Subject: Two-legged walking robot kit

Hello,

We supply teaching kits to schools and hobby shops. Our customers ask for a small two-legged robot that really walks, which pupils of 14 and over can solder, screw together and program themselves. We expect to sell 5,000 kits a year. It's a cheap product: a class has to afford ten, so price comes before finish.

It should walk forwards on table tops and smooth floors in steps of at least 40 mm, without falling, and still do so with a 50 g add-on board on top. It should sense an obstacle ahead. Add-on boards connect by I2C, and that plug must be reachable from outside.

Standing, it has to fit our storage tray: 310 mm high, 190 mm wide and 130 mm long. With its cells it may weigh 500 g at most. It's used in dry, clean rooms.

We already stock a standard hobby servo, so please use that, and as few as you can. Its body is 39.5 x 20 mm, with M3 fixing holes on 48 x 10 mm and a 25-tooth output. It weighs 41 g, and at stall it gives 0.28 N·m and draws 1 A at 4.8 V. The robot should run at 4.8 V from rechargeable cells of a size that any shop sells. Changing them mustn't mean taking the robot apart, but a child mustn't get at them without a tool.

Pupils have screwdrivers, hexagon keys, small spanners and a soldering iron, nothing more.

As we understand it, you have machining, sheet metal, printing and assembly in house, and regular suppliers for castings, mouldings, turned and pressed parts, springs, rubber, extrusions and circuit boards. Use whatever suits.

Please send us a proposal.

Kind regards

The designer's answer:

## What walking asks for

A walker has to put its weight on one foot, then move the other. I plan on 410 g with cells. With 50 g on top that is 0.41 × 9.81 + 0.5 = 4.5 N, and in the worst case one edge of one foot carries it all.

"As few servos as you can" means two: one to shift the weight, one to stride.

| Choice | Taken | Alternative, and why it loses |
|---|---|---|
| Drive | two servos with linkages, 82 g, 2 A at stall | a servo at each hip, knee and ankle: six weigh 246 g, half the mass limit, and stall at 6 A |
| Weight shift | tip both feet sideways | slide the battery: moving 460 g by 22 mm with a 60 g pack takes 460 × 22 / 60 ≈ 170 mm of travel each way, and the head is only 60 mm wide |
| Keeping soles level | two parallel bars per leg | one bar per leg: the sole pitches with the leg, or needs its own servo |
| Joints | plain bearings and set collars | ball bearings: more cost for joints that rock slowly under a few newtons |

## Leaning onto one foot

The lean servo stands in the face. Its double horn drives two rods, and each rod tips a foot about a lengthwise ankle axis. The horn radius is 21 mm and the foot's lever 27.5 mm, so 24° at the servo rolls the feet by asin(21 sin 24° / 27.5) = 18°.

The ankles are 78 mm apart. Each sole reaches 17 mm inward and 46.5 mm outward, so the outer edge of one foot pushes the body over the other.

**Torque.** With all the weight on an outer edge, the servo needs 4.5 × 46.5 × 21 / 27.5 = 160 N·mm. It stalls at 280. I count half of that, 140, as its continuous rating, so this peak must stay short.

**Rods.** At stall a rod carries 280 / 21 = 13 N. A 2 mm steel rod, 208 mm between balls, buckles at π² × 193,000 × 0.785 / 208² = 35 N. At 1.5 mm it would buckle at 11 N.

**The legs must give.** Before the weight is across, the robot rests on one foot's inner edge and the other's outer edge. At 18° these differ by 29.5 sin 18° = 9 mm in height over 106 mm, which tilts the body 5°. With the centre of mass about 170 mm up (an estimate), that moves it some 14 mm. The inner edge of the standing foot is then 25 mm from the middle. Sideways bending of the legs has to supply the rest, so the upper leg is a blade only 3.2 mm thick. For 1 N at the ankle, shared by a leg's two bars, the blades alone give 0.5 × (170³ − 121.5³) / (3 × 2,200 × 28.9) = 8 mm. The rest is 25 − 14 = 11 mm; that the robot's weight bends the legs so far isn't shown yet, and has to be worked out before release.

## Striding with level soles

The stride servo hangs through the base plate. Two wires run back from its horn to lugs on the rear legs, 58.5 mm below the hips. At 22° a wire moves 21 sin 22° = 7.9 mm and a foot 7.9 × 185 / 58.5 = 25 mm. One foot goes forward and the other back, so they stand 50 mm apart.

Carrying the body 25 mm off the standing foot takes 4.5 × 25 × 21 / 58.5 = 40 N·mm at the servo.

Each leg's bars are 41 mm apart at hip and ankle, so the sole stays parallel to the head. The sole reaches 50 mm each way, twice the body's 25 mm offset.

## Hips and ankles without slack

A 5.2 mm bore, 4.4 mm long, on a 5 mm shaft would let a leg rock by 0.2 / 4.4 = 2.6°, or 8 mm at the foot. So each leg has a 25 mm thrust ring that bears on the head's wall. Collars are pushed home before they are locked. That leaves 0.2 to 0.4°.

At the ankle, forks straddle a flat steel beam, each on a 3 mm pin with a collar. The foot turns on the beam's ends. A shoulder screw at the heel keeps it on.

## Packing the head

Both servos, the cells and the board sit in the head, so no cable runs down a leg. The hip shafts cross in the 18 mm between the stride servo's top and the lean servo's lower end. The board slides in at the top, and the cells sit at the back.

Four tie rods outside the walls clamp head and plates together, so the shell needs no screw bosses. The two rear rods also keep the cover shut: they stand 37 − 1.5 − 35 = 0.5 mm behind it, and its lips reach 2 mm into the shell. With thumb nuts a child could draw the rods and would find only two recessed catches before the cells. So the top nuts are lock nuts, which take a spanner, also when an add-on board is fitted. Their nylon rings would turn the rods along, so each rod has a slot in its top for a screwdriver. The add-on board's own fixing isn't in the model yet: the rods end 1 mm above the nuts, and must be longer to clamp a board there.

Two ultrasonic transducers look out through the eyes, with a red LED under each. The rear cover has windows for the switch, infrared link and I2C plug. All components are to be through-hole, for beginners' soldering; the program draws only the board's switch, inner connectors and I2C header.

## Pieces at 5,000 kits a year

| Pieces | Material | Process | What it asks of the shape |
|---|---|---|---|
| Head shell, rear cover, door, plates | ABS | injection moulding | walls near 2 mm, 0.5° draft; ribs run along the draw; slides for the shell's side holes |
| Legs, feet | ABS | injection moulding | slides for the forks and the foot's end holes; one foot serves left and right |
| Ankle beams | mild steel, nickelled | rod pressed flat, one end turned, the other tapped, pin holes drilled | sloping run-outs at the flat's ends |
| Ankle pins | C10C steel, zinc plated | cold heading | a plain flat head |
| Tie rods | mild steel, nickelled | cut, turned, threaded, slotted | an M2 tail below a shoulder; the slot lies above the nut |
| Swivels | free-cutting steel, nickelled | turning | no undercut; a washer covers the thread's run-out |
| Hip shafts, lean rods | stainless 304 | wire cut to length; rods threaded | constant diameter |
| Stride wires | stainless spring steel 301 | wire bending | all bends in one plane |
| Board | FR4 | etched, two layers | front corners chamfered to clear the shell's inner radii |

Servos and horns, ball links, collars, spacers, screws, nuts, a holder for four AAA cells, transducers and connectors are bought.

## Leads

Each servo has a three-core lead and each eye a four-core one. Their slack lets the pupil plug them in with the board outside the head. The battery lead hangs in a loop, so the cover comes off far enough to reach its plug. A resettable 2 A fuse and the slide switch sit in the supply.

## Building and servicing it

1. LEDs, transducers and lean servo go into the shell; the stride servo goes into the base plate.
2. Join the two, pass the hip shafts through, plug in the board and slide it home.
3. Latch the battery holder to the cover, plug in its lead and close the cover. Add the tie rods, which come with their lower nuts tight, then plates, spacers and lock nuts.
4. Hang the legs, lock the collars, clamp the stride wires with the legs upright, and pin the beams.
5. Fit the feet and snap on the lean rods. One turn of a socket is 0.4 mm, or 0.8° at the sole.
6. Fit the cells and door.

Cells need one screw undone. Reaching the board means undoing the two rear lock nuts, drawing their tie rods and pressing in the cover's catches.

## Check against the brief

| Target | Verdict |
|---|---|
| 310 × 190 × 130 mm standing | met: 275 × 171 × 114 mm |
| 500 g with cells | met on the estimate: 410 g |
| Step of 40 mm | met by the linkage: 50 mm, less (0.8 + 0.5) × 185 / 58.5 = 4 mm for the wires' play |
| Walks without falling, also with 50 g | to be tested, after the sum for the legs' give |
| Senses an obstacle | to be tested, once the board's sender and receiver circuits are drawn |
| I2C plug reachable | met: the header's four pins end level with the rear cover, in a window of 12.2 × 3.5 mm that lets a plug of 10.2 × 2.5 mm through |
| Stocked servo, as few as possible | met: two |
| 4.8 V from common cells | met: four AAA nickel cells, 4 × 1.2 = 4.8 V |
| Cells changed without taking the robot apart | met: one screw |
| No way to the cells without a tool | met: the door has a screw, and the rear cover, which must move 2 mm to come free, has 0.5 mm before it meets the tie rods, whose lock nuts take a spanner |
| Dry, clean rooms | met; the joints aren't sealed |
| Built and programmed by pupils with the listed tools | to be tested; LEDs and transducers are glued in, so the kit must bring glue, and parts with their pins cut to length |
| Cheap | not costed: pieces and assembly have to be priced, and I need your target price for a kit |

Trade-offs I accept, save the first and the last, which stay open:

- Walking depends on the legs' give; rigid legs would only shuffle.
- On a grippy floor the first half step from standing may scuff.
- There is no turning axis, so it can turn only by slipping.
- There are no foot switches, so the robot can't tell whether a foot is down.
- Fresh alkaline cells put 6.4 V straight on the servos, which has to be cleared with their maker. Please ask him for the highest voltage; if it's lower, the supply must limit the voltage or the door be marked for nickel cells only.

design.py (build123d, millimetres) builds the pieces and their assembly, and ends with product, the parts list, where each made piece names the folder of its shop programs. Its other words: bodies: what moves as one, the first standing still; joins: how the copies of a body hold; joints: a tree, each at 0 in the pose drawn; loops: pins that close a linkage; cables: drawn only; order: each copy with the way it comes from, and how far; show: about six seconds of the product at work; carries: the load of its use; yearly: how many are made in a year; spec: the ratings, loads, sizes and flows of such a product; turn: leaves its place by turning; drives: what moves each axis; balances: it walks, flies, swims or balances. Part 1 of 2:

FILE: design.py
"""Two-servo walking robot kit: the face servo tips the feet, the bottom servo swings the legs. It looks toward -y; its right side is -x."""
import math

from build123d import *


# ---------------------------------------------------------------- skeleton
ANKLE_Z = 8  # ankle axes over the floor
ANKLE_X = 39  # from the middle
LEG = 185  # hip to ankle
HIP_Z = ANKLE_Z + LEG
HIP_Y = 20.5  # half the spacing of the two bars of a leg
FOOT_LEVER = 27.5  # ankle axis to the rod's ball
HORN_R = 21  # servo axis to the outermost hole
BASE_Z = 157  # underside of the base plate
LEAN_Z = 211  # axis of the face servo
STRIDE_Y = -14  # axis of the bottom servo
LEAN_SWING, STRIDE_SWING = 28, 30  # degrees each way: the servos could turn 90, and the program stops them before the robot topples
HIP_SWING, ANKLE_ROLL = 10.5, 27  # what the links make of it; of the roll, 5 come with the stride
LEAD_IN = 0.3  # chamfer at the mouth of a bore
SEAM_W = 0.4  # the line where two parts of a mould meet
DRAFT = 0.5
SLOPE = math.tan(math.radians(DRAFT))

# ---------------------------------------------------------------- plates and tie rods
PLATE_T, PLATE_EDGE, PLATE_CORNER = 2, 0.9, 1
PLATE_W, PLATE_REAR, PLATE_FRONT = 60, 40.5, 40
NOSE_W, NOSE_Y = 28, 47.5
TIE_X, TIE_Y, TIE_D = 25, 37, 3
TIE_TAIL_D, TIE_TAIL, TIE_THREAD, TIE_EDGE = 2, 5, 8.5, 0.4  # M2 end under the shoulder; M3 end at the top
TIE_IN_NUT = 5  # through the lock nut, and the slot's depth beyond it
TIE_SLOT = (0.5, 1)  # width and depth: a screwdriver keeps the rod from turning with the lock nut
M2_CLEAR, M3_CLEAR = 2.2, 3.2
M2_WASHER, M2_RUN_OUT = (5, 2.2, 1), 0.9  # outside, bore, thickness: the washer covers the run-out of a lathe-cut thread
LIP_T, LIP_H, LIP_L = 1.2, 1.5, 24  # ribs that locate the head on the base
SPACER_D, SPACER_L, SPACER_EDGE = 5, 9, 0.1

# ---------------------------------------------------------------- head: heights count from its lower edge
HEAD_W, HEAD_H, HEAD_Y, HEAD_CORNER, HEAD_EDGE = 60, 98, 35, 5, 0.5  # HEAD_Y: face and back from the middle
WALL = 2
SIDE_WALL = 2.2  # at the face; it thins toward the back by the draft
HEAD_Z = BASE_Z + PLATE_T
TOP_Z = HEAD_Z + HEAD_H
INNER_Y = HEAD_Y - WALL
INNER_X = HEAD_W / 2 - SIDE_WALL
MOUTH_X = INNER_X + 2 * INNER_Y * SLOPE
EYE_Z, EYE_DEPTH, EYE_WALL, EYE_DRAFT = 83.5, 3.5, 1.5, 2
EYE_IN, EYE_PEAK, EYE_OUT, EYE_H = 11.8, 19, 24.5, 7.5  # inner corner, crown and outer corner from the middle; height
SONAR_X, SONAR_Z, SONAR_DEPTH = 17.6, 86.5, 3.3  # a 40 kHz transducer looks out of each eye; SONAR_DEPTH: its grille behind the face
SONAR_D, SONAR_H, SONAR_PINS, SONAR_PIN = 9.9, 7.1, 5, 2.5  # SONAR_PINS: their spacing; SONAR_PIN: their length as cut
GRILLE_HOLE, GRILLE_RINGS, GRILLE_SPOKE = 1.8, ((1.6, 2.3, 3), (3, 3.8, 6)), 0.6  # each ring of slots: from and to which radius, and its spokes
SONAR_BORE, SONAR_WALL, SONAR_SOCKET = 10, 1.4, 6  # its socket inside the face
LED_X, LED_Z, LED_D, LED_PLAY = 17.5, 75, 5, 0.1
CATCH_Y, CATCH_Z, CATCH_WINDOW = 26.5, 84.5, (4, 10.6)
RAIL_L, RAIL_T, RAIL_X, RAIL_PLAY = 62, 1.1, 25.3, 0.2  # guides under and over the board
RIB_ZS, RIB_L, RIB_T, RIB_X = (13, 27), 50, 1.1, 26.3  # stiffeners under the hips
STOP_X, STOP_DZ, STOP_T = 24, 8, 1.4  # ribs whose ends carry the battery holder

# ---------------------------------------------------------------- rear cover and battery door
COVER_EDGE, COVER_PLAY = 0.8, 0.15
COVER_LIP_H, COVER_LIP_Z = 2, (4, 61)
HOOK_W, HOOK_T, HOOK_BARB, HOOK_POST = 7.6, 1.1, 0.6, (62, 70)  # a hook's arm rises from a post between these heights
LEDGE_X, LEDGE_W, LEDGE_L = 18, 6, 8  # ledges under the battery holder, and latches over it
LATCH_BARB, LATCH_LEAD = 0.8, 2.2
DOOR_W, DOOR_H, DOOR_CORNER, DOOR_PLAY = 46.2, 47.5, 1, 0.2  # it passes between the rear tie rods
NOTCH_W, NOTCH_H, NOTCH_R = 20, 11, 4  # room for a finger under the lowest cell; the door covers it
DOOR_EAR_D, DOOR_EAR_DROP = 8, 42  # the screw lies this far under the door's middle
TAB_X, TAB_W, TAB_T, TAB_ROOT, TAB_REACH = 9, 5, 1.2, 1.4, 1.4
PAD_D, PAD_T, BOSS_D, BOSS_H, BOSS_FLOOR = 12, 1.5, 7.6, 6.8, 1.3
INSERT_D, INSERT_L = 4, 4  # heat-set insert M3
JAW_X, JAW_L, JAW_H, JAW_LEAD = 23.5, 4.5, 2.5, (2, 1.3)  # ribs that catch the board's rear edge; their lead-in, long and high
SOUND_Z, SOUND_SLOT, SOUND_PITCH, SOUND_SLOTS = 8, (1.6, 8), 4, 9

# ---------------------------------------------------------------- legs
SHAFT_D, HIP_BORE = 5, 5.2
END_PLAY = 0.1
HIP_PLAY = 0.03  # at each face of a leg: the collar is pushed home before it is locked
DISC_D, BLADE_T, BLADE_W, BLADE_L, NECK_R, LEG_EDGE = 30.5, 3.2, 10.6, 74, 4, 0.6
HUB_OUT, HUB_IN, HUB_D = 1.8, 2.6, 9  # the hub's faces from the leg's middle
RING_D, RING_W, RING_DRAFT = 25, 1.4, 3  # thrust ring that bears on the head's wall, and keeps the leg from rocking sideways
SHANK_D, SHANK_FROM = 5.8, 63.5
FORK_W, FORK_T, FORK_UP, FORK_DOWN, FORK_EDGE = 10.6, 7.4, 22, 4.6, 0.8  # up and down from the pin
FORK_SLOT, FORK_SLOT_UP = 2.4, 5.2
FORK_SEAT, FORK_FLARE = 3.8, 0.6  # in its middle the slot's floor comes down to stop the beam at its hole; the mouth is flared
FORK_MARK_D, FORK_MARK_DEPTH = 6, 0.2  # round recess on the inner cheek
FORK_CORE_W, FORK_CORE_Y, FORK_CORE_UP = 2.8, 1.9, 18  # the slot runs on as two pockets
LUG_DROP, LUG_T, LUG_W, LUG_TIP_D, LUG_BORE, LUG_EDGE = 58.5, 1.6, 9.4, 7.4, 3.3, 0.5
LEG_X = HEAD_W / 2 + HUB_IN + 0.3  # the hub stays clear of the wall
SPLAY_X = ANKLE_X - LEG_X
SPLAY = math.atan2(SPLAY_X, LEG - FORK_UP)
HIP_COLLAR_D, ANKLE_COLLAR_D, COLLAR_L, COLLAR_EDGE = 9, 8, 5, 0.3
HIP_COLLAR_X = LEG_X + HUB_OUT + HIP_PLAY
SHAFT_L = round(2 * (HIP_COLLAR_X + COLLAR_L), 1)
SHAFT_EDGE = 0.4
COLLAR_PLAY = 0.1
HIP_SCREW, ANKLE_SCREW, SWIVEL_SCREW = (2, 2, 0.9), (3, 2.5, 1.5), (2, 3, 0.9)  # ISO 4026: thread, length, key; each ends flush

# ---------------------------------------------------------------- feet
FOOT_IN, FOOT_OUT, FOOT_L = 17, 46.5, 101  # inner and outer side from the ankle axis
FOOT_END_Y, FOOT_WALL, FOOT_FILLET = 42.5, 2, 2
ARCH_H, TOE_H, FOOT_EDGE = 17, 9.5, 0.4
FOOT_HOLES, FOOT_HOLE_D = (-12, -6.5, 0, 8.5, 20.5), 4.2
STUD_HOLES = (FOOT_LEVER, 34.5)
BEAM_ROD_D, BEAM_T, BEAM_H = 5, 2, 7.2  # the rod, and the flat that is pressed from it
BEAM_BULGE, BEAM_RUN_OUT = (30, 36.5), (32.5, 35)  # from the middle: where the flat narrows, and where it thickens, to the rod
BEAM_END_D, BEAM_END_Y, BEAM_LEAD = 4, 44, 0.4  # front journal
BEAM_SHOULDER_Y = FOOT_END_Y - FOOT_WALL - 0.3
BEAM_THREAD, BEAM_DRILL = 5.3, 6.1  # M3 in the rear end
HEEL_SHOULDER, HEEL_THREAD, HEEL_HEAD = 2.5, 4.5, (7, 1.8)  # DIN 923 M3: its shoulder is the rear journal, and its head keeps the foot on
PIN_D, PIN_BORE, PIN_HEAD_D, PIN_HEAD_H, PIN_HEAD_R, PIN_LEAD = 3, 3.2, 6, 1, 0.7, 0.5
PIN_L = FORK_T + 2 * END_PLAY + COLLAR_L

# ---------------------------------------------------------------- lean rods
BALL_D, BALL_UP, BALL_CROWN = 4, 6, 1.5  # BALL_UP: centre over the seat
STUD_FLANGE_D, STUD_FLANGE_T, STUD_NECK_D, STUD_NECK_Z = 4.8, 0.8, 1.8, 2.4
STUD_TAIL = 5
STUD_KEY, STUD_KEY_DEPTH, STUD_DRILL = 1.5, 1.6, 2  # hexagon socket in the ball
SOCKET_D, SOCKET_BORE, SOCKET_MOUTH, SOCKET_LIP = 6.8, 4.05, 3.93, 1.5  # SOCKET_LIP: the mouth's face from the centre
SOCKET_AF, SOCKET_L = 3.8, 13
SOCKET_THREAD, SOCKET_DRILL = 7.5, 8.5  # depths
ROD_D, ROD_L, ROD_THREAD = 2, 195, 7

# ---------------------------------------------------------------- stride links
WIRE_D, WIRE_BEND, WIRE_EDGE = 0.9, 2, 0.2
WIRE_KINK, WIRE_KINK_R, WIRE_TIP, WIRE_TAIL, WIRE_UNDER = 14, 10, 2, 4, 2  # kink in degrees; straights at the hook, behind the swivel, under the horn
SWIVEL_D, SWIVEL_L, SWIVEL_WIRE, SWIVEL_HOLE = 4.5, 5.2, 2, 1  # SWIVEL_WIRE: cross hole under the shoulder
SWIVEL_PIVOT_D, SWIVEL_TAIL = 2.8, 4.5
SWIVEL_PLAY = 1.1  # along the pivot: the swivel rocks 12.5 degrees in the lug, more than the leg swings, so that the wire isn't bent
SWIVEL_PIVOT_L = LUG_T + SWIVEL_PLAY
SWIVEL_Z = HIP_Z - LUG_DROP - SWIVEL_PIVOT_L / 2
WIRE_Z = SWIVEL_Z - SWIVEL_WIRE
SWIVEL_THREAD, SWIVEL_DRILL = 3.4, 4.1  # depths

# ---------------------------------------------------------------- standard servo: z = 0 under the ears, the output on the z axis
SERVO_L, SERVO_W, SERVO_UP, SERVO_DOWN, SERVO_MID = 39.5, 20, 9.3, 26.3, -10
EARS_L, EAR_T, EAR_HOLE, EAR_SLOT, EAR_PITCH = 54.5, 2.4, 4.2, 2.6, (48, 10)
CASE_SCREWS, CASE_SEAT = (36, 16.4), 8.2
DECK_W, DECK_Z = 17.4, 10.2
LABEL, LABEL_X, LABEL_TAB_D, LABEL_DEPTH = (11.5, 16), -17.5, 3.6, 0.25
TOWER_D, TOWER_Z = (15, 12.5), (11.4, 12.6)
SPLINE_D, SPLINE_ROOT, SPLINE_TEETH, SPLINE_Z = 5.8, 5.3, 25, (13, 16.8)
GROMMET, LEAD_Z = (1.5, 4.6, 3), -23
SERVO_PLAY = 0.5
LEAD_NOTCH = (5, 4.2)  # beyond the grommet, and across: the lead passes the wall through it as the servo goes in
M3_NUT, M2_NUT = (3, 5.5, 2.4), (2, 4, 1.6)  # ISO 4032: thread, flats, height
M3_LOCK_NUT, M2_LOCK_NUT = (5.2, 4), (3.8, 2.2)  # ISO 10511: collar, whole height
TRAP_PLAY, TRAP_WALL, TRAP_H = 0.2, 1, 1.6  # hexagon collars that hold the servos' nuts
HORN_HUB_D, HORN_TIP_D, HORN_T, HORN_FACE = 9.2, 5.6, 2.8, 19.3
HORN_HOLE, HORN_PITCH, HORN_HOLES, HORN_SEAT = 1.3, 3, 5, 18.5
HOOK_HOLE = 1.7  # the Z-bend of a stride wire turns in through it
TRUSS_D, TRUSS_H, TRUSS_L = 7, 2, 10

# ---------------------------------------------------------------- board and supply: heights as in the head
BOARD_W, BOARD_L, BOARD_T, BOARD_CHAMFER = 55.2, 65.6, 1.6, 3
BOARD_Z = 95  # solder side; the parts hang below
PITCH, HEADER_HOLE = 2.54, 1.2
HEADER_Y = 9.5
HEADERS = {"battery": (-11.5, 16.5, 2), "lean": (-5.5, HEADER_Y, 3), "stride": (5.5, HEADER_Y, 3),  # x, y and poles
           "right eye": (-LED_X, HEADER_Y, 4), "left eye": (LED_X, HEADER_Y, 4)}
HEADER_BASE, HEADER_PIN, PLUG_H, PLUG_T = 3.2, 0.64, 12.7, 4.8
CRIMP, CRIMP_GAP = 1.6, 0.6  # a plug's contact: outside, and between its springs
SWITCH, SWITCH_LEVER, SWITCH_TRAVEL = (12.7, 8, 6.9), (4, 4, 3), 4
SWITCH_Y, SWITCH_PITCH, SWITCH_HOLE = 28.6, 4.7, 1.6
IR_LED_X, IR_EYE_X, BUS_X = -11, -18.5, 15.5
BUS_Y, BUS_POLES, BUS_BODY, BUS_TIP = 24.9, 4, 1.5, 10  # I2C header; BUS_BODY, BUS_TIP: from its holes to its body and to the pins' ends
HOLDER_L, HOLDER_W, HOLDER_H, HOLDER_FLOOR, HOLDER_Z = 52, 47.5, 12, 1.5, 61
CELL_PITCH, CELL_D, CELL_L = 11.5, 10.3, 44.3  # IEC R03 (AAA)
HOLDER_HOLES = ((-12, -17.25), (12, 17.25))  # they stay empty: the holder is latched to the cover, and backed by the head's ribs
EYELET_Z = 2.6  # the leads leave an end wall close to the floor
HOLDER_PLAY = 0.3
HOLDER_Y = INNER_Y - HOLDER_H - HOLDER_PLAY  # its floor; it opens toward the door
CORE_D = 1.2  # one insulated core of a lead

SIDES = (-1, 1)
CORNERS = [(side, k) for side in SIDES for k in SIDES]  # right front, right rear, left front, left rear
ON_BASE = (Align.CENTER, Align.CENTER, Align.MIN)
HANGING = (Align.CENTER, Align.CENTER, Align.MAX)
SIDE_VIEW = Plane.YZ  # sketch x is y, sketch y is z
LEG_PLANE = Plane(origin=(0, 0, 0), x_dir=(0, 1, 0), z_dir=(math.cos(SPLAY), 0, math.sin(SPLAY)))


def front_view(y):
    """A plane whose sketch reads x and z, and which extrudes toward the face."""
    return Plane.XZ.offset(-y)


def rear_view(y):
    """A plane whose sketch reads -x and z, and which extrudes toward the back."""
    return Plane(origin=(0, y, 0), x_dir=(-1, 0, 0), z_dir=(0, 1, 0))


def side_face(side, x):
    """A plane on that side of a piece, whose sketch reads y (-y for side -1) and z, and which looks outward."""
    return Plane(origin=(side * x, 0, 0), x_dir=(0, side, 0), z_dir=(side, 0, 0))


def lead_in_hole(diameter, depth):
    """A hole with a chamfered mouth, at the locations that are open."""
    return CounterSinkHole(diameter / 2, diameter / 2 + LEAD_IN, depth, counter_sink_angle=90)


def ear_holes():
    return [(SERVO_MID + a * EAR_PITCH[0] / 2, b * EAR_PITCH[1] / 2) for a in SIDES for b in SIDES]


def tie_places():
    return [(a * TIE_X, b * TIE_Y) for b in SIDES for a in SIDES]


def servo_cutout():
    """Window of a standard servo, with the notches for its grommet and lead, and the four M3 holes."""
    with BuildSketch() as cut:
        with Locations((SERVO_MID, 0)):
            RectangleRounded(SERVO_L + SERVO_PLAY, SERVO_W + SERVO_PLAY, 0.5)
        with Locations((SERVO_MID + SERVO_L / 2, 0)):
            RectangleRounded(2 * GROMMET[0] + SERVO_PLAY, GROMMET[1] + SERVO_PLAY, 0.5)
            RectangleRounded(2 * (GROMMET[0] + LEAD_NOTCH[0]), LEAD_NOTCH[1], 0.5)
        with Locations(*ear_holes()):
            Circle(M3_CLEAR / 2)
    return cut.sketch


def nut_traps():
    """Hexagon collars behind a servo's four holes"""
    flats = M3_NUT[1] + TRAP_PLAY
    with BuildSketch() as traps:
        with Locations(*ear_holes()):
            RegularPolygon(flats / 2 + TRAP_WALL, 6, major_radius=False, rotation=30)
            RegularPolygon(flats / 2, 6, major_radius=False, rotation=30, mode=Mode.SUBTRACT)
    return traps.sketch


# ================================================================ head
def eye_outline(side, grow=0):
    """An eye seen from the front: two arcs over a slightly sagging lower lid."""
    with BuildSketch() as eye:
        with BuildLine():
            inner, peak, outer = (side * EYE_IN, EYE_Z + 0.5), (side * EYE_PEAK, EYE_Z + EYE_H), (side * EYE_OUT, EYE_Z)
            TangentArc(peak, inner, tangent=(-side, 0))
            TangentArc(peak, (side * EYE_OUT, EYE_Z + EYE_H - (EYE_OUT - EYE_PEAK)), tangent=(side, 0))
            Line((side * EYE_OUT, EYE_Z + EYE_H - (EYE_OUT - EYE_PEAK)), outer)
            ThreePointArc(outer, (side * EYE_PEAK, EYE_Z - 0.5), inner)
        make_face()
        fillet([v for v in eye.vertices() if v.Y < EYE_Z + 1], 0.5)
        if grow:
            offset(amount=grow)
    return eye.sketch


def eye_pockets():
    with BuildPart() as pockets:
        for side in SIDES:
            extrude(front_view(-HEAD_Y) * eye_outline(side), amount=-EYE_DEPTH, taper=EYE_DRAFT)
    return pockets.part


def make_head_shell():
    """Face and side walls in one moulding, open at the back, top and bottom."""
    cups, pockets = [eye_outline(side, EYE_WALL) for side in SIDES], eye_pockets()
    cutout, traps = servo_cutout(), nut_traps()
    seat = Pos(0, 0, -HEAD_Z) * LEAN_AT
    sonars = [(side * SONAR_X, SONAR_Z) for side in SIDES]
    with BuildPart() as head:
        with BuildSketch() as plan:
            Polygon((-HEAD_W / 2, -HEAD_Y), (HEAD_W / 2, -HEAD_Y), (HEAD_W / 2, INNER_Y), (MOUTH_X, INNER_Y), (INNER_X, -INNER_Y),
                    (-INNER_X, -INNER_Y), (-MOUTH_X, INNER_Y), (-HEAD_W / 2, INNER_Y), align=None)
            fillet(plan.vertices().group_by(Axis.Y)[0], HEAD_CORNER)
            fillet([v for v in plan.vertices() if abs(v.Y + INNER_Y) < 1e-6], HEAD_CORNER - WALL)
        extrude(amount=HEAD_H)
        fillet(head.edges().group_by(Axis.Z)[-1].sort_by(Axis.X)[-1], HEAD_EDGE)
        with BuildSketch():  # seam between the face's corners and the side walls
            with Locations(*[(side * HEAD_W / 2, HEAD_CORNER - HEAD_Y + SEAM_W) for side in SIDES]):
                RegularPolygon(SEAM_W / 2, 4)
        extrude(amount=HEAD_H, mode=Mode.SUBTRACT)
        # board guides, holder stops and stiffeners run from the face toward the back
        rails = [(BOARD_MID + k * (BOARD_GAP + RAIL_T / 2 + RAIL_L * SLOPE), RAIL_L, RAIL_T, RAIL_X) for k in SIDES]
        stops = [(HOLDER_Z + k * STOP_DZ, INNER_Y + HOLDER_Y, STOP_T, STOP_X) for k in SIDES]
        for z, length, tip, reach in rails + stops + [(z, RIB_L, RIB_T, RIB_X) for z in RIB_ZS]:
            with BuildSketch(rear_view(-INNER_Y)):
                with Locations(*[(side * (reach + INNER_X + 1.3) / 2, z) for side in SIDES]):
                    Rectangle(INNER_X + 1.3 - reach, tip + 2 * length * SLOPE)
            extrude(amount=length, taper=DRAFT)
        # eye pockets, which open into the transducers' sockets
        for cup in cups:
            extrude(front_view(-INNER_Y) * cup, amount=-(EYE_DEPTH + EYE_WALL - WALL), taper=EYE_DRAFT)
        with BuildSketch(rear_view(-INNER_Y)):
            with Locations(*sonars):
                Circle(SONAR_BORE / 2 + SONAR_WALL)
        extrude(amount=SONAR_SOCKET, taper=1)
        with Locations(*[rear_view(SONAR_SOCKET - INNER_Y) * Pos(*at) for at in sonars]):
            lead_in_hole(SONAR_BORE, SONAR_SOCKET + WALL - SONAR_DEPTH)
        add(pockets, mode=Mode.SUBTRACT)
        extrude(seat * Pos(0, 0, -WALL) * traps, amount=-TRAP_H)
        extrude(seat * cutout, amount=-WALL - TRAP_H, mode=Mode.SUBTRACT)
        with BuildSketch(front_view(-INNER_Y)):
            with Locations(*[(side * LED_X, LED_Z) for side in SIDES]):
                Circle((LED_D + LED_PLAY) / 2)
        extrude(amount=WALL, mode=Mode.SUBTRACT)
        # hip bores and the windows of the cover's catches
        with Locations(*[side_face(side, HEAD_W / 2) * Pos(k * HIP_Y, HIP_Z - HEAD_Z) for side, k in CORNERS]):
            lead_in_hole(HIP_BORE, 2 * WALL)
        with BuildSketch(SIDE_VIEW):
            with Locations((CATCH_Y, CATCH_Z)):
                RectangleRounded(*CATCH_WINDOW, 0.4)
        extrude(amount=HEAD_W / 2, both=True, mode=Mode.SUBTRACT)
    return head.part


BOARD_MID, BOARD_GAP = BOARD_Z - BOARD_T / 2, BOARD_T / 2 + RAIL_PLAY  # middle of the board's slot, and half its height
HOOK_X = MOUTH_X - COVER_PLAY  # outer face of a hook's arm
HOOK_CATCH_Y = CATCH_Y + CATCH_WINDOW[0] / 2 - 0.1
HOOK_TIP_Y = CATCH_Y - CATCH_WINDOW[0] / 2 + 0.3
HOOK_TOP = CATCH_Z + HOOK_W / 2
DOOR_SCREW_Z = HOLDER_Z - DOOR_EAR_DROP
DOOR_TOP, DOOR_BOTTOM = HOLDER_Z + DOOR_H / 2, HOLDER_Z - DOOR_H / 2
LATCH_Z, LATCH_Y = DOOR_TOP + DOOR_PLAY, HOLDER_Y - 0.1  # a latch's underside, and its catch


def barb_rooms():
    """The room behind the hooks' arms and under the holder's latches, through which the mould forms them."""
    with BuildPart() as rooms:
        with BuildSketch(front_view(HEAD_Y)):
            with Locations(*[(side * (HOOK_X + (HOOK_BARB - HOOK_T) / 2), HOOK_POST[1]) for side in SIDES]):
                Rectangle(HOOK_T + HOOK_BARB + 0.5, HOOK_TOP + 0.3 - HOOK_POST[1], align=(Align.CENTER, Align.MIN))
        extrude(amount=HEAD_Y - HOOK_CATCH_Y, taper=0.8)
        with BuildSketch(front_view(INNER_Y)):
            with Locations(*[(side * LEDGE_X, LATCH_Z) for side in SIDES]):
                Rectangle(LEDGE_W + 1, 5, align=(Align.CENTER, Align.MAX))
        extrude(amount=INNER_Y - LATCH_Y, taper=DRAFT)
    return rooms.part


def door_outline(grow=0):
    with BuildSketch() as door:
        with Locations((0, HOLDER_Z)):
            RectangleRounded(DOOR_W + 2 * grow, DOOR_H + 2 * grow, DOOR_CORNER + grow)
        with Locations((0, DOOR_BOTTOM)):
            RectangleRounded(NOTCH_W + 2 * grow, 2 * (NOTCH_H + grow), NOTCH_R + grow)
        SlotCenterPoint((0, HOLDER_Z - DOOR_EAR_DROP / 2), (0, DOOR_SCREW_Z), DOOR_EAR_D + 2 * grow)
    return door.sketch


def make_rear_cover():
    """Snaps into the side walls; carries the battery holder and takes the board's rear edge"""
    parts_z = BOARD_Z - BOARD_T
    rooms, doorway = barb_rooms(), door_outline(DOOR_PLAY)
    with BuildPart() as cover:
        with BuildSketch(rear_view(INNER_Y)):
            with Locations((0, HEAD_H / 2)):
                Rectangle(HEAD_W, HEAD_H - 2 * COVER_PLAY)
        extrude(amount=WALL)
        fillet(cover.edges().filter_by(Axis.Z).group_by(Axis.Y)[-1], COVER_EDGE)
        with BuildSketch(front_view(INNER_Y)):  # lips inside the side walls, and pips beside the holder
            with Locations(*[(side * (HOOK_X - LIP_T / 2), sum(COVER_LIP_Z) / 2) for side in SIDES]):
                Rectangle(LIP_T, COVER_LIP_Z[1] - COVER_LIP_Z[0])
            with Locations(*[(side * ((HOLDER_L + LIP_T) / 2 + HOLDER_PLAY), HOLDER_Z + k * STOP_DZ) for side, k in CORNERS]):
                Rectangle(LIP_T, LIP_T)
        extrude(amount=COVER_LIP_H)
        with BuildPart():  # hooks: the barb has a long lead-in, and the arm under it bends 0.6 % to let it go
            with BuildSketch(front_view(INNER_Y)):
                with Locations(*[(side * (HOOK_X - HOOK_T / 2), HOOK_POST[0]) for side in SIDES]):
                    Rectangle(HOOK_T + 0.1, HOOK_TOP + 0.1 - HOOK_POST[0], align=(Align.CENTER, Align.MIN))
            extrude(amount=INNER_Y - HOOK_TIP_Y, taper=DRAFT)
            with BuildSketch(Plane.XY.offset(CATCH_Z)):
                Polygon((HOOK_X - HOOK_T / 2, HOOK_CATCH_Y), (HOOK_X - HOOK_T / 2, HOOK_TIP_Y), (HOOK_X - 0.1, HOOK_TIP_Y), (HOOK_X + HOOK_BARB, HOOK_CATCH_Y - 0.5),
                        (HOOK_X + HOOK_BARB, HOOK_CATCH_Y), align=None)
                mirror(about=Plane.YZ)
            extrude(amount=HOOK_W / 2, both=True)
        with BuildPart():  # jaws for the board
            with BuildSketch(front_view(INNER_Y)):
                with Locations(*[(side * JAW_X, BOARD_MID + k * (BOARD_GAP + JAW_H / 2)) for side, k in CORNERS]):
                    Rectangle(LIP_T, JAW_H)
            extrude(amount=JAW_L, taper=DRAFT)
            with BuildSketch(SIDE_VIEW):
                tip, (run, rise) = INNER_Y - JAW_L, JAW_LEAD
                Polygon((tip, BOARD_MID - BOARD_GAP - rise), (tip + run, BOARD_MID - BOARD_GAP), (tip + run, BOARD_MID + BOARD_GAP), (tip, BOARD_MID + BOARD_GAP + rise), align=None)
            extrude(amount=HEAD_W / 2, both=True, mode=Mode.SUBTRACT)
        with BuildPart():  # latches that reach over the holder and behind its floor
            with BuildSketch(front_view(INNER_Y)):
                with Locations(*[(side * LEDGE_X, LATCH_Z + LIP_T) for side in SIDES]):
                    Rectangle(LEDGE_W, LIP_T + LATCH_BARB, align=(Align.CENTER, Align.MAX))
            extrude(amount=INNER_Y - LATCH_Y + LATCH_LEAD, taper=DRAFT)
            with BuildSketch(SIDE_VIEW):
                Polygon((LATCH_Y - LATCH_LEAD, LATCH_Z - LATCH_BARB), (LATCH_Y - 0.4, LATCH_Z - LATCH_BARB), (LATCH_Y - LATCH_LEAD, LATCH_Z + 0.1), align=None)
            extrude(amount=HEAD_W / 2, both=True, mode=Mode.SUBTRACT)
        add(rooms, mode=Mode.SUBTRACT)
        with BuildSketch(front_view(INNER_Y)):
            with Locations(*[(side * LEDGE_X, DOOR_BOTTOM - DOOR_PLAY) for side in SIDES]):
                Rectangle(LEDGE_W, LIP_T, align=(Align.CENTER, Align.MAX))
        extrude(amount=LEDGE_L, taper=DRAFT)
        for diameter, height in ((PAD_D, PAD_T), (BOSS_D, BOSS_H)):  # seat of the door's ear, and the boss for its insert
            with BuildSketch(front_view(INNER_Y)):
                with Locations((0, DOOR_SCREW_Z)):
                    Circle(diameter / 2)
            extrude(amount=height, taper=1)
        with Locations(rear_view(INNER_Y) * Pos(0, DOOR_SCREW_Z)):
            Hole(INSERT_D / 2, BOSS_H - BOSS_FLOOR)
        extrude(front_view(HEAD_Y) * doorway, amount=WALL, mode=Mode.SUBTRACT)
        with BuildSketch(front_view(HEAD_Y)):  # switch, infrared diode and receiver, I2C plug, sound
            with Locations((0, parts_z - SWITCH[2] / 2)):
                RectangleRounded(SWITCH_LEVER[0] + SWITCH_TRAVEL + 2, SWITCH_LEVER[2] + 2, 0.5)
            with Locations((IR_LED_X, parts_z - 3), (IR_EYE_X, parts_z - 4.5)):
                Circle(LED_D / 2)
            with Locations((BUS_X, parts_z - PITCH / 2)):
                RectangleRounded(BUS_POLES * PITCH + 2, PITCH + 1, 0.5)
            with Locations((0, SOUND_Z)):
                with GridLocations(SOUND_PITCH, 0, SOUND_SLOTS, 1):
                    SlotOverall(SOUND_SLOT[1], SOUND_SLOT[0], rotation=90)
        extrude(amount=WALL, mode=Mode.SUBTRACT)
    return cover.part


def make_battery_door():
    """Two tabs hook behind the rear cover, and a screw holds its ear"""
    outline = door_outline()
    with BuildPart() as door:
        extrude(front_view(HEAD_Y) * outline, amount=WALL)
        with Locations(rear_view(HEAD_Y) * Pos(0, DOOR_SCREW_Z)):
            Hole(M3_CLEAR / 2)
        face, back = INNER_Y - COVER_PLAY, INNER_Y - COVER_PLAY - TAB_T
        for side in SIDES:
            with BuildSketch(SIDE_VIEW.offset(side * TAB_X)):
                Polygon((INNER_Y, DOOR_TOP - TAB_ROOT), (INNER_Y, DOOR_TOP), (face, DOOR_TOP), (face, DOOR_TOP + TAB_REACH), (back, DOOR_TOP + TAB_REACH),
                        (back, DOOR_TOP - TAB_ROOT), align=None)
            extrude(amount=TAB_W / 2, both=True)
    return door.part


def plate_blank():
    """What all three plates share: the outline with its blunt nose and rounded edge, and the holes that the tie rods enter from below."""
    with BuildPart() as plate:
        with BuildSketch() as plan:
            Polygon((-PLATE_W / 2, PLATE_REAR), (-PLATE_W / 2, -PLATE_FRONT), (-NOSE_W / 2, -NOSE_Y), (NOSE_W / 2, -NOSE_Y),
                    (PLATE_W / 2, -PLATE_FRONT), (PLATE_W / 2, PLATE_REAR), align=None)
            fillet(plan.vertices(), PLATE_CORNER)
        extrude(amount=PLATE_T)
        fillet(plate.edges().filter_by(Plane.XY), PLATE_EDGE)
        with Locations(*[Location((x, y, 0), (180, 0, 0)) for x, y in tie_places()]):
            lead_in_hole(M3_CLEAR, PLATE_T)
    return plate.part


def make_head_plate():
    return plate_blank()


def make_base_plate():
    blank, cutout, traps = plate_blank(), servo_cutout(), nut_traps()
    seat = Pos(0, 0, -BASE_Z) * STRIDE_AT
    with BuildPart() as plate:
        add(blank)
        extrude(seat * Pos(0, 0, -PLATE_T) * traps, amount=-TRAP_H)
        extrude(seat * cutout, amount=-PLATE_T - TRAP_H, mode=Mode.SUBTRACT)
        with BuildSketch(Plane.XY.offset(PLATE_T)):
            with Locations(*[(side * (INNER_X - LIP_T / 2), k * (INNER_Y - HEAD_CORNER - LIP_L / 2)) for side in SIDES for k in SIDES]):
                Rectangle(LIP_T, LIP_L)
            with Locations(*[(side * LED_X, k * (INNER_Y - COVER_PLAY - LIP_T / 2)) for side in SIDES for k in SIDES]):
                Rectangle(LIP_L / 2, LIP_T)
        extrude(amount=LIP_H, taper=5)
    return plate.part


TIE_L = HEAD_H + 3 * PLATE_T + SPACER_L + TIE_IN_NUT  # from the shoulder up


def make_tie_rod():
    """The M2 nut draws a washer tight on its shoulder, at z = 0, and so gives it a head under the base plate."""
    with BuildPart() as rod:
        Cylinder(TIE_D / 2, TIE_L, align=ON_BASE)
        Cylinder(TIE_TAIL_D / 2, TIE_TAIL, align=HANGING)
        chamfer(rod.edges().group_by(Axis.Z)[-1], TIE_EDGE)
        chamfer(rod.edges().group_by(Axis.Z)[0], 0.25)
        with Locations((0, 0, TIE_L)):
            Box(2 * TIE_D, TIE_SLOT[0], 2 * TIE_SLOT[1], mode=Mode.SUBTRACT)
    return rod.part


def tapped(d, pitch, thread, drill):
    """The room of a blind tapped hole that rises from z = 0, with the drill's point."""
    core = (d - pitch) / 2
    with BuildPart() as hole:
        with BuildSketch(Plane.XZ):
            Polygon((0, 0), (d / 2, 0), (d / 2, thread), (core, thread), (core, drill), (0, drill + 0.6 * core), align=None)
        revolve(axis=Axis.Z)
    return hole.part


# ================================================================ legs and feet
def fork_slot():
    """The room in the fork: the slot that straddles the beam, and the pockets over it."""
    mouth, top = -LEG - FORK_DOWN, FORK_SLOT_UP - LEG
    half = [(FORK_SLOT / 2 + FORK_FLARE, mouth), (FORK_SLOT / 2 + 0.1, mouth + 2 * FORK_FLARE), (FORK_SLOT / 2, top)]
    with BuildPart() as slot:
        with BuildSketch(Plane.XZ):
            Polygon(*[(SPLAY_X + x, z) for x, z in half], *[(SPLAY_X - x, z) for x, z in half[::-1]], align=None)
        extrude(amount=FORK_W, both=True)
        with BuildSketch(SIDE_VIEW):
            Polygon((-FORK_W / 2, top), (0, FORK_SEAT - LEG), (FORK_W / 2, top), align=None)
        extrude(amount=SPLAY_X + FORK_T, mode=Mode.SUBTRACT)
        with BuildSketch(Plane.XY.offset(FORK_SEAT - LEG)):
            with Locations(*[(SPLAY_X, k * FORK_CORE_Y) for k in SIDES]):
                SlotOverall(FORK_CORE_W, FORK_SLOT, rotation=90)
        extrude(amount=FORK_CORE_UP - FORK_SEAT, taper=DRAFT)
    return slot.part


def make_front_leg():
    """Hip axis on x through the origin; +x is outward."""
    fork_plane, slot = SIDE_VIEW.offset(SPLAY_X), fork_slot()
    with BuildPart() as leg:
        with BuildSketch(LEG_PLANE) as blade:
            Circle(DISC_D / 2)
            with Locations((0, -BLADE_L / 2)):
                SlotOverall(BLADE_L, BLADE_W, rotation=90)
            fillet([v for v in blade.vertices() if -DISC_D / 2 < v.Y < -DISC_D / 4], NECK_R)
        extrude(amount=BLADE_T / 2, both=True)
        fillet(leg.faces().sort_by(SortBy.AREA)[-2:].edges(), LEG_EDGE)
        with BuildSketch(SIDE_VIEW.offset(HUB_OUT)):  # hub and thrust ring, square to the shaft
            Circle(HUB_D / 2)
        extrude(amount=-HUB_OUT - HUB_IN)
        with BuildSketch(SIDE_VIEW):
            Circle(RING_D / 2)
            Circle(RING_D / 2 - RING_W, mode=Mode.SUBTRACT)
        extrude(amount=HEAD_W / 2 + HIP_PLAY - LEG_X, taper=RING_DRAFT)
        with BuildSketch(LEG_PLANE):  # round shank
            with BuildLine():
                top, low = -SHANK_FROM, -(LEG - FORK_UP + FORK_W / 2)
                Polyline((0, top), (0, low), (SHANK_D / 2, low), (SHANK_D / 2, top - SHANK_D / 2))
                TangentArc((SHANK_D / 2, top - SHANK_D / 2), (0, top), tangent=(0, 1))
            make_face()
        revolve(axis=Axis((0, 0, 0), LEG_PLANE.y_dir))
        with BuildPart() as fork:
            with BuildSketch(fork_plane) as cheek:
                with Locations((0, -LEG + (FORK_UP - FORK_DOWN) / 2)):
                    SlotOverall(FORK_UP + FORK_DOWN, FORK_W, rotation=90)
            extrude(cheek.sketch, amount=FORK_T / 2, both=True, taper=1)
            fillet(fork.faces().filter_by(Axis.X).edges(), FORK_EDGE)
        add(slot, mode=Mode.SUBTRACT)
        with BuildSketch(fork_plane.offset(-FORK_T / 2)):
            with Locations((0, -LEG + FORK_UP - FORK_W / 2)):
                Circle(FORK_MARK_D / 2)
        extrude(amount=FORK_MARK_DEPTH, mode=Mode.SUBTRACT)
        with Locations(side_face(-1, HUB_IN)):
            lead_in_hole(HIP_BORE, HUB_IN + HUB_OUT)
        with Locations(side_face(-1, FORK_T / 2 - SPLAY_X) * Pos(0, -LEG)):
            lead_in_hole(PIN_BORE, FORK_T)
    return leg.part


LUG_X = HORN_R - LEG_X  # the swivel lies straight behind the horn's hole
LUG_ROOT_X = LUG_DROP * math.tan(SPLAY) - BLADE_T / 2 + 0.3


def make_rear_leg():
    """The front leg, with a flat lug on its inner side."""
    plain = make_front_leg()
    with BuildPart() as leg:
        add(plain)
        with BuildPart() as lug:
            with BuildSketch(Plane.XY.offset(-LUG_DROP)):
                flank = math.acos((LUG_W - LUG_TIP_D) / 2 / (LUG_ROOT_X - LUG_X))
                x, y = LUG_X - LUG_TIP_D / 2 * math.cos(flank), LUG_TIP_D / 2 * math.sin(flank)
                with BuildLine():
                    Polyline((x, -y), (LUG_ROOT_X, -LUG_W / 2), (LUG_ROOT_X, LUG_W / 2), (x, y))
                    TangentArc((x, y), (x, -y), tangent=(x - LUG_ROOT_X, y - LUG_W / 2))
                make_face()
            extrude(amount=LUG_T, both=True)
            with BuildSketch(SIDE_VIEW.offset(LUG_ROOT_X)):  # it thins toward its tip by the draft
                with Locations((0, -LUG_DROP)):
                    Rectangle(2 * LUG_W, LUG_T + 2 * (LUG_ROOT_X - LUG_X) * SLOPE)
            extrude(amount=LUG_X - LUG_TIP_D - LUG_ROOT_X, taper=DRAFT, mode=Mode.INTERSECT)
            fillet([e for face in lug.faces().sort_by(SortBy.AREA)[-2:] for e in face.edges() if e.center().X < LUG_ROOT_X - 1], LUG_EDGE)
        with Locations(Location((LUG_X, 0, -LUG_DROP - LUG_T / 2), (180, 0, 0))):
            lead_in_hole(LUG_BORE, 2 * LUG_T)
    return leg.part


def make_hip_shaft():
    with BuildPart() as shaft:
        Cylinder(SHAFT_D / 2, SHAFT_L, align=ON_BASE)
        chamfer(shaft.edges().filter_by(GeomType.CIRCLE), SHAFT_EDGE)
    return shaft.part


def make_ankle_pin():
    with BuildPart() as pin:
        with BuildSketch(Plane.XZ) as half:
            Polygon((0, -PIN_L), (PIN_D / 2 - PIN_LEAD, -PIN_L), (PIN_D / 2, PIN_LEAD - PIN_L), (PIN_D / 2, 0), (PIN_HEAD_D / 2, 0),
                    (PIN_HEAD_D / 2, PIN_HEAD_H), (0, PIN_HEAD_H), align=None)
            fillet(half.vertices().group_by(Axis.X)[-1].sort_by(Axis.Y)[-1], PIN_HEAD_R)
        revolve(axis=Axis.Z)
    return pin.part


def pressed_rod(front, rear):
    """A round rod along y, from -front to rear, that is pressed flat in its middle."""
    r, (wide, narrow), (thin, thick) = BEAM_ROD_D / 2, BEAM_BULGE, BEAM_RUN_OUT
    with BuildPart() as rod:
        with BuildSketch() as half:
            Polygon((0, -front), (r, -front), (r, -narrow), (BEAM_H / 2, -wide), (BEAM_H / 2, wide), (r, narrow), (r, rear), (0, rear), align=None)
            fillet([v for v in half.vertices() if abs(v.Y) < narrow + 0.1], 15)
        revolve(axis=Axis.Y)
        with BuildSketch():  # the press tools, whose sloping ends leave a crescent on the rod
            far = thin + 2 * (thick - thin)
            Polygon((BEAM_T / 2, -thin), (2 * r - BEAM_T / 2, -far), (2 * r - BEAM_T / 2, far), (BEAM_T / 2, thin), align=None)
            mirror(about=Plane.YZ)
        extrude(amount=BEAM_H, both=True, mode=Mode.SUBTRACT)
    return rod.part


def make_ankle_beam():
    """The front end is turned down to a journal, and the rear end is tapped for the heel screw."""
    rod, hole = pressed_rod(BEAM_SHOULDER_Y, BEAM_SHOULDER_Y), tapped(3, 0.5, BEAM_THREAD, BEAM_DRILL)
    with BuildPart() as beam:
        add(rod)
        with BuildSketch(front_view(-BEAM_SHOULDER_Y)):
            Circle(BEAM_END_D / 2)
        extrude(amount=BEAM_END_Y - BEAM_SHOULDER_Y)
        chamfer(beam.edges().group_by(Axis.Y)[0], BEAM_LEAD)
        with Locations(front_view(BEAM_SHOULDER_Y)):
            add(hole, mode=Mode.SUBTRACT)
        with Locations(*[side_face(side, BEAM_T / 2) * Pos(k * HIP_Y, 0) for side, k in CORNERS]):
            lead_in_hole(PIN_BORE, BEAM_T)
    return beam.part


def foot_window():
    with BuildSketch() as window:
        with Locations(((FOOT_OUT - FOOT_IN) / 2, 0)):
            RectangleRounded(FOOT_IN + FOOT_OUT - 2 * FOOT_WALL, 2 * (FOOT_END_Y - FOOT_WALL), FOOT_FILLET)
    return window.sketch


def make_foot():
    """An open frame, alike at both ends, so that it serves on either side. The ankle axis lies over the origin; +x is outward."""
    middle, window = (FOOT_OUT - FOOT_IN) / 2, foot_window()
    with BuildPart() as foot:
        with BuildSketch() as plan:
            with Locations((middle, 0)):
                Rectangle(FOOT_IN + FOOT_OUT, FOOT_L)
            with Locations(*[(middle, k * (FOOT_END_Y + FOOT_L / 2)) for k in SIDES]):
                RectangleRounded(FOOT_IN + FOOT_OUT - 2 * FOOT_WALL - 0.4, FOOT_L, FOOT_FILLET, mode=Mode.SUBTRACT)
            fillet([v for v in plan.vertices() if abs(v.Y) > FOOT_L / 2 - 1e-6], 0.6)
        extrude(amount=ARCH_H + 1, taper=DRAFT)
        extrude(window, amount=ARCH_H + 1, taper=DRAFT, mode=Mode.SUBTRACT)
        with BuildSketch(SIDE_VIEW):
            with BuildLine():
                ThreePointArc((-FOOT_L / 2, TOE_H), (0, ARCH_H), (FOOT_L / 2, TOE_H))
                Polyline((FOOT_L / 2, TOE_H), (FOOT_L / 2, -1), (-FOOT_L / 2, -1), (-FOOT_L / 2, TOE_H))
            make_face()
        extrude(amount=FOOT_L, both=True, mode=Mode.INTERSECT)
        fillet(foot.faces().sort_by(Axis.Z)[-1].edges(), FOOT_EDGE)
        with BuildSketch():  # seams at the roots of the toes
            with Locations(*[(x, k * FOOT_END_Y) for x in (-FOOT_IN, FOOT_OUT) for k in SIDES]):
                Circle(SEAM_W / 2)
        extrude(amount=ARCH_H, taper=-DRAFT, mode=Mode.SUBTRACT)
        with BuildSketch(Plane.XZ):
            with Locations(*[(x, ANKLE_Z) for x in FOOT_HOLES]):
                Circle(FOOT_HOLE_D / 2)
            with Locations(*[(x, ANKLE_Z) for x in STUD_HOLES]):
                Circle(M2_CLEAR / 2)
        extrude(amount=FOOT_L, both=True, mode=Mode.SUBTRACT)
    return foot.part


# ================================================================ links
def make_lean_rod():
    with BuildPart() as rod:
        Cylinder(ROD_D / 2, ROD_L, align=ON_BASE)
        chamfer(rod.edges().filter_by(GeomType.CIRCLE), 0.2)
    return rod.part


def wire_runs():
    """The stride wire from its tail to its hook: straights, and bends as (degrees upward, radius)."""
    kink, hook = math.radians(WIRE_KINK), HORN_T + 2 * 0.9 + WIRE_D  # hook: between the centre lines under and over the horn
    low = BASE_Z - HORN_FACE - (hook - HORN_T) / 2
    ramp = (low - WIRE_Z - 2 * WIRE_KINK_R * (1 - math.cos(kink))) / math.sin(kink)
    level = HIP_Y - STRIDE_Y + WIRE_TAIL - WIRE_BEND - WIRE_UNDER - ramp * math.cos(kink) - 2 * WIRE_KINK_R * math.sin(kink)
    return [level, (WIRE_KINK, WIRE_KINK_R), ramp, (-WIRE_KINK, WIRE_KINK_R), WIRE_UNDER, (90, WIRE_BEND), hook - 2 * WIRE_BEND, (-90, WIRE_BEND), WIRE_TIP]


def make_stride_wire():
    """The origin lies in the swivel; the wire runs toward -y and ends in a Z-bend."""
    with BuildPart() as wire:
        with BuildLine() as path:
            at, way = Vector(0, WIRE_TAIL, 0), Vector(0, -1, 0)
            for run in wire_runs():
                if isinstance(run, tuple):
                    angle, radius = run
                    end = at + way.rotate(Axis.X, -angle / 2) * 2 * radius * math.sin(math.radians(abs(angle) / 2))
                    TangentArc(at, end, tangent=way)
                    way = way.rotate(Axis.X, -angle)
                else:
                    end = at + way * run
                    Line(at, end)
                at = end
        with BuildSketch(front_view(WIRE_TAIL)):
            Circle(WIRE_D / 2)
        sweep(path=path.line)
        chamfer([e for face in wire.faces().filter_by(GeomType.PLANE) for e in face.edges()], WIRE_EDGE)
    return wire.part

def make_swivel():
    """Wire clamp that turns and rocks in the leg's lug: shoulder at z = 0, cross hole along y, M2 set screw from below."""
    top = SWIVEL_PIVOT_L + SWIVEL_TAIL
    hole = tapped(2, 0.4, SWIVEL_THREAD, SWIVEL_DRILL)
    with BuildPart() as swivel:
        with BuildSketch(Plane.XZ):
            Polygon((0, -SWIVEL_L), (SWIVEL_D / 2 - 0.2, -SWIVEL_L), (SWIVEL_D / 2, 0.2 - SWIVEL_L), (SWIVEL_D / 2, 0), (SWIVEL_PIVOT_D / 2, 0),
                    (SWIVEL_PIVOT_D / 2, SWIVEL_PIVOT_L), (1, SWIVEL_PIVOT_L), (1, top - 0.25), (0.75, top), (0, top), align=None)
        revolve(axis=Axis.Z)
        with Locations((0, 0, -SWIVEL_L)):
            add(hole, mode=Mode.SUBTRACT)
        with Locations(front_view(-SWIVEL_D / 2) * Pos(0, -SWIVEL_WIRE)):
            lead_in_hole(SWIVEL_HOLE, SWIVEL_D)
    return swivel.part


# ================================================================ bought parts
def case_screws():
    return [(SERVO_MID + a * CASE_SCREWS[0] / 2, b * CASE_SCREWS[1] / 2) for a in SIDES for b in SIDES]


def make_servo_case():
    with BuildPart() as case:
        with BuildSketch(Plane.XY.offset(-SERVO_DOWN)):
            with Locations((SERVO_MID, 0)):
                RectangleRounded(SERVO_L, SERVO_W, 1)
        extrude(amount=SERVO_DOWN + SERVO_UP)
        with BuildSketch(SIDE_VIEW):  # the long edges are bevelled up to the deck
            with Locations(*[(k * SERVO_W / 2, SERVO_UP) for k in SIDES]):
                RegularPolygon((SERVO_W - DECK_W) / 2, 4)
        extrude(amount=SERVO_L, both=True, mode=Mode.SUBTRACT)
        for z in (-2.5, 4.5 - SERVO_DOWN):  # seams between gear cover, middle and floor
            with BuildSketch(Plane.XY.offset(z)):
                with Locations((SERVO_MID, 0)):
                    Rectangle(SERVO_L + 1, SERVO_W + 1)
                    RectangleRounded(SERVO_L - 0.4, SERVO_W - 0.4, 0.8, mode=Mode.SUBTRACT)
            extrude(amount=0.25, mode=Mode.SUBTRACT)
        with BuildSketch():  # ears with open holes
            with Locations((SERVO_MID, 0)):
                RectangleRounded(EARS_L, SERVO_W, 1)
            with Locations(*ear_holes()):
                Circle(EAR_HOLE / 2, mode=Mode.SUBTRACT)
            with Locations((SERVO_MID, 0)):
                with GridLocations(EARS_L, EAR_PITCH[1], 2, 2):
                    Rectangle(EARS_L - EAR_PITCH[0], EAR_SLOT, mode=Mode.SUBTRACT)
        extrude(amount=EAR_T)
        with BuildSketch(Plane.XZ):  # a rib on each ear
            with Locations((SERVO_MID, EAR_T)):
                Trapezoid(EARS_L - 3, SERVO_UP - EAR_T - 2, 40, align=(Align.CENTER, Align.MIN))
        extrude(amount=1, both=True)
        with BuildSketch(Plane.XZ):  # raised gear deck
            with Locations((SERVO_MID - 4, SERVO_UP)):
                Trapezoid(22, DECK_Z - SERVO_UP, 35, align=(Align.CENTER, Align.MIN))
        extrude(amount=DECK_W / 2, both=True)
        with BuildSketch(Plane.XY.offset(DECK_Z)):  # recess for the label, with a round tab
            with Locations((LABEL_X, 0)):
                Rectangle(*LABEL)
            with Locations((LABEL_X + LABEL[0] / 2 + LABEL_TAB_D / 3, 0)):
                Circle(LABEL_TAB_D / 2)
        extrude(amount=-LABEL_DEPTH, mode=Mode.SUBTRACT)
        for d, z in zip(TOWER_D, TOWER_Z):
            with Locations((0, 0, SERVO_UP)):
                Cylinder(d / 2, z - SERVO_UP, align=ON_BASE)
            fillet(case.edges().group_by(Axis.Z)[-1], 0.6)
        with Locations((0, 0, TOWER_Z[1])):
            Hole(SPLINE_D / 2 + 0.05, 6)
        with BuildSketch(Plane.XY.offset(CASE_SEAT)):  # the corners are sunk for the case screws
            with Locations(*[(x + math.copysign(1, x - SERVO_MID), y + math.copysign(1, y)) for x, y in case_screws()]):
                RectangleRounded(6.4, 6.4, 2)
        extrude(amount=3, mode=Mode.SUBTRACT)
        with Locations(*[(x, y, CASE_SEAT) for x, y in case_screws()]):
            Hole(0.9, 20.5)
        with Locations((SERVO_MID + SERVO_L / 2, 0, LEAD_Z)):
            Box(2 * GROMMET[0], *GROMMET[1:])
    return case.part


def spline(play=0):
    """25-tooth servo spline."""
    with BuildSketch() as teeth:
        Polygon(*[Vector(((SPLINE_ROOT if k % 2 else SPLINE_D) + play) / 2, 0).rotate(Axis.Z, k * 180 / SPLINE_TEETH) for k in range(2 * SPLINE_TEETH)], align=None)
    return teeth.sketch


def make_servo_output():
    teeth = spline()
    with BuildPart() as output:
        with Locations((0, 0, SPLINE_Z[0])):
            Cylinder(SPLINE_D / 2, SPLINE_Z[0] - TOWER_Z[1] + 5.9, align=HANGING)
        extrude(Pos(0, 0, SPLINE_Z[0]) * teeth, amount=SPLINE_Z[1] - SPLINE_Z[0])
        with Locations((0, 0, SPLINE_Z[1])):
            Hole(1.25, 7.5)
    return output.part


def horn(tip_hole):
    teeth = spline(0.04)
    with BuildPart() as arm:
        with BuildSketch(Plane.XY.offset(HORN_FACE)):
            root = HORN_HUB_D / 2 - 0.4
            Polygon((root, 0), (HORN_TIP_D / 2, HORN_R), (-HORN_TIP_D / 2, HORN_R), (-root, 0), (-HORN_TIP_D / 2, -HORN_R), (HORN_TIP_D / 2, -HORN_R), align=None)
            with Locations(*[(0, k * HORN_R) for k in SIDES]):
                Circle(HORN_TIP_D / 2)
                Circle(tip_hole / 2, mode=Mode.SUBTRACT)
            with Locations(*[(0, k * (HORN_R - n * HORN_PITCH)) for k in SIDES for n in range(1, HORN_HOLES)]):
                Circle(HORN_HOLE / 2, mode=Mode.SUBTRACT)
        extrude(amount=-HORN_T)
        with Locations((0, 0, HORN_FACE)):
            Cylinder(HORN_HUB_D / 2, HORN_FACE - SPLINE_Z[0], align=HANGING)
            CounterBoreHole(1.4, 2.8, HORN_FACE - HORN_SEAT)
        extrude(Pos(0, 0, SPLINE_Z[0]) * teeth, amount=SPLINE_Z[1] - SPLINE_Z[0], mode=Mode.SUBTRACT)
    return arm.part


def make_lean_horn():
    """Its outermost holes are tapped M2, and relieved for the run-out of the ball studs."""
    plain = horn(2)
    with BuildPart() as arm:
        add(plain)
        with Locations(*[(0, k * HORN_R, HORN_FACE) for k in SIDES]):
            Hole(M2_CLEAR / 2, M2_RUN_OUT)
    return arm.part


def make_stride_horn():
    return horn(HOOK_HOLE)


def cross_screw(d, length, head_d, head_h, crown):
    """A screw with a domed, cross-recessed head; crown is the dome's rise."""
    with BuildPart() as screw:
        with BuildSketch(Plane.XZ):
            with BuildLine():
                Polyline((0, head_h), (0, -length), (0.38 * d, -length), (d / 2, 0.12 * d - length), (d / 2, 0), (head_d / 2, 0), (head_d / 2, head_h - crown))
                TangentArc((0, head_h), (head_d / 2, head_h - crown), tangent=(1, 0))
            make_face()
        revolve(axis=Axis.Z)
        for plane in (Plane.XZ, Plane.YZ):
            with BuildSketch(plane):
                Polygon((-0.58 * d, head_h), (-0.15 * d, 0.2 * head_h), (0.15 * d, 0.2 * head_h), (0.58 * d, head_h), align=None)
            extrude(amount=0.13 * d, both=True, mode=Mode.SUBTRACT)
    return screw.part


def make_servo_screw():
    return cross_screw(3, TRUSS_L, TRUSS_D, TRUSS_H, 1.5)


def make_case_screw():
    return cross_screw(1.8, 20, 3.5, 1.4, 0.5)


def make_horn_screw():
    return cross_screw(2.5, 8, 5, 2, 0.8)


def make_door_screw():
    return cross_screw(3, 6, 5.6, 2.4, 1)


def make_heel_screw():
    """Slotted shoulder screw; the shoulder's end, at z = 0, is drawn tight on the beam."""
    with BuildPart() as screw:
        Cylinder(1.5, HEEL_THREAD, align=HANGING)
        chamfer(screw.edges().group_by(Axis.Z)[0], 0.35)
        Cylinder(BEAM_END_D / 2, HEEL_SHOULDER, align=ON_BASE)
        with Locations((0, 0, HEEL_SHOULDER)):
            Cylinder(HEEL_HEAD[0] / 2, HEEL_HEAD[1], align=ON_BASE)
        fillet(screw.edges().group_by(Axis.Z)[-1], 0.4)
        with Locations((0, 0, HEEL_SHOULDER + HEEL_HEAD[1])):
            Box(HEEL_HEAD[0], 0.8, HEEL_HEAD[1], mode=Mode.SUBTRACT)
    return screw.part


def make_door_insert():
    with BuildPart() as insert:
        Cylinder(INSERT_D / 2, INSERT_L, align=HANGING)
        Hole(1.5)
    return insert.part


def hex_nut(d, flats, height):
    with BuildPart() as nut:
        with BuildSketch():
            RegularPolygon(flats / 2, 6, major_radius=False)
        extrude(amount=height)
        with BuildSketch(Plane.XZ):
            Polygon((d / 2, 0), (flats / 2, 0), (0.6 * flats, 0.06 * flats), (0.6 * flats, height - 0.06 * flats), (flats / 2, height), (d / 2, height), align=None)
        revolve(axis=Axis.Z, mode=Mode.INTERSECT)
    return nut.part


def lock_nut(size, collar_d, height):
    """A hexagon nut with the collar that holds its nylon ring."""
    plain = hex_nut(*size)
    with BuildPart() as nut:
        add(plain)
        with Locations((0, 0, size[2])):
            Cylinder(collar_d / 2, height - size[2], align=ON_BASE)
        fillet(nut.edges().group_by(Axis.Z)[-1], 0.13 * size[0])
        Hole(size[0] / 2)
    return nut.part


def set_screw(d, length, key):
    with BuildPart() as screw:
        Cylinder(d / 2, length, align=HANGING)
        chamfer(screw.edges().group_by(Axis.Z)[0], 0.12 * d)
        with BuildSketch():
            RegularPolygon(key / 2, 6, major_radius=False)
        extrude(amount=-0.4 * d, mode=Mode.SUBTRACT)
    return screw.part


def flat_washer(outside, bore, thickness):
    with BuildPart() as washer:
        Cylinder(outside / 2, thickness, align=ON_BASE)
        Hole(bore / 2)
    return washer.part


def sleeve(outside, bore, length, edge):
    with BuildPart() as ring:
        Cylinder(outside / 2, length, align=ON_BASE)
        chamfer(ring.edges().filter_by(GeomType.CIRCLE), edge)
        with Locations(Location((0, 0, 0), (180, 0, 0))):
            lead_in_hole(bore, length)
    return ring.part


def make_spacer():
    return sleeve(SPACER_D, M3_CLEAR, SPACER_L, SPACER_EDGE)


def collar(outside, shaft, screw):
    """A set collar with one tapped hole along +x."""
    plain = sleeve(outside, shaft + COLLAR_PLAY, COLLAR_L, COLLAR_EDGE)
    with BuildPart() as ring:
        add(plain)
        with Locations(Plane.YZ * Pos(0, COLLAR_L / 2)):
            Cylinder(screw[0] / 2, outside, align=ON_BASE, mode=Mode.SUBTRACT)
    return ring.part


def make_hip_collar():
    return collar(HIP_COLLAR_D, SHAFT_D, HIP_SCREW)


def make_ankle_collar():
    return collar(ANKLE_COLLAR_D, PIN_D, ANKLE_SCREW)


def make_ball_stud():
    """Its seat is z = 0; the M2 tail points down."""
    r = BALL_D / 2
    under = (STUD_NECK_D / 2, BALL_UP - math.sqrt(r**2 - (STUD_NECK_D / 2) ** 2))
    crown = (math.sqrt(r**2 - BALL_CROWN**2), BALL_UP + BALL_CROWN)
    with BuildPart() as stud:
        with BuildSketch(Plane.XZ):
            with BuildLine():
                Polyline(crown, (0, crown[1]), (0, -STUD_TAIL), (0.75, -STUD_TAIL), (1, 0.25 - STUD_TAIL), (1, 0), (STUD_FLANGE_D / 2, 0),
                         (STUD_FLANGE_D / 2, STUD_FLANGE_T), (STUD_NECK_D / 2, STUD_NECK_Z), under)
                ThreePointArc(under, (r, BALL_UP), crown)
            make_face()
        revolve(axis=Axis.Z)
        with BuildSketch(Plane.XZ):
            floor = crown[1] - STUD_DRILL
            Polygon((0, crown[1]), (0, floor - 0.3 * STUD_KEY), (STUD_KEY / 2, floor), (STUD_KEY / 2, crown[1]), align=None)
        revolve(axis=Axis.Z, mode=Mode.SUBTRACT)
        with BuildSketch(Plane.XY.offset(crown[1])):
            RegularPolygon(STUD_KEY / 2, 6, major_radius=False)
        extrude(amount=-STUD_KEY_DEPTH, mode=Mode.SUBTRACT)
    return stud.part
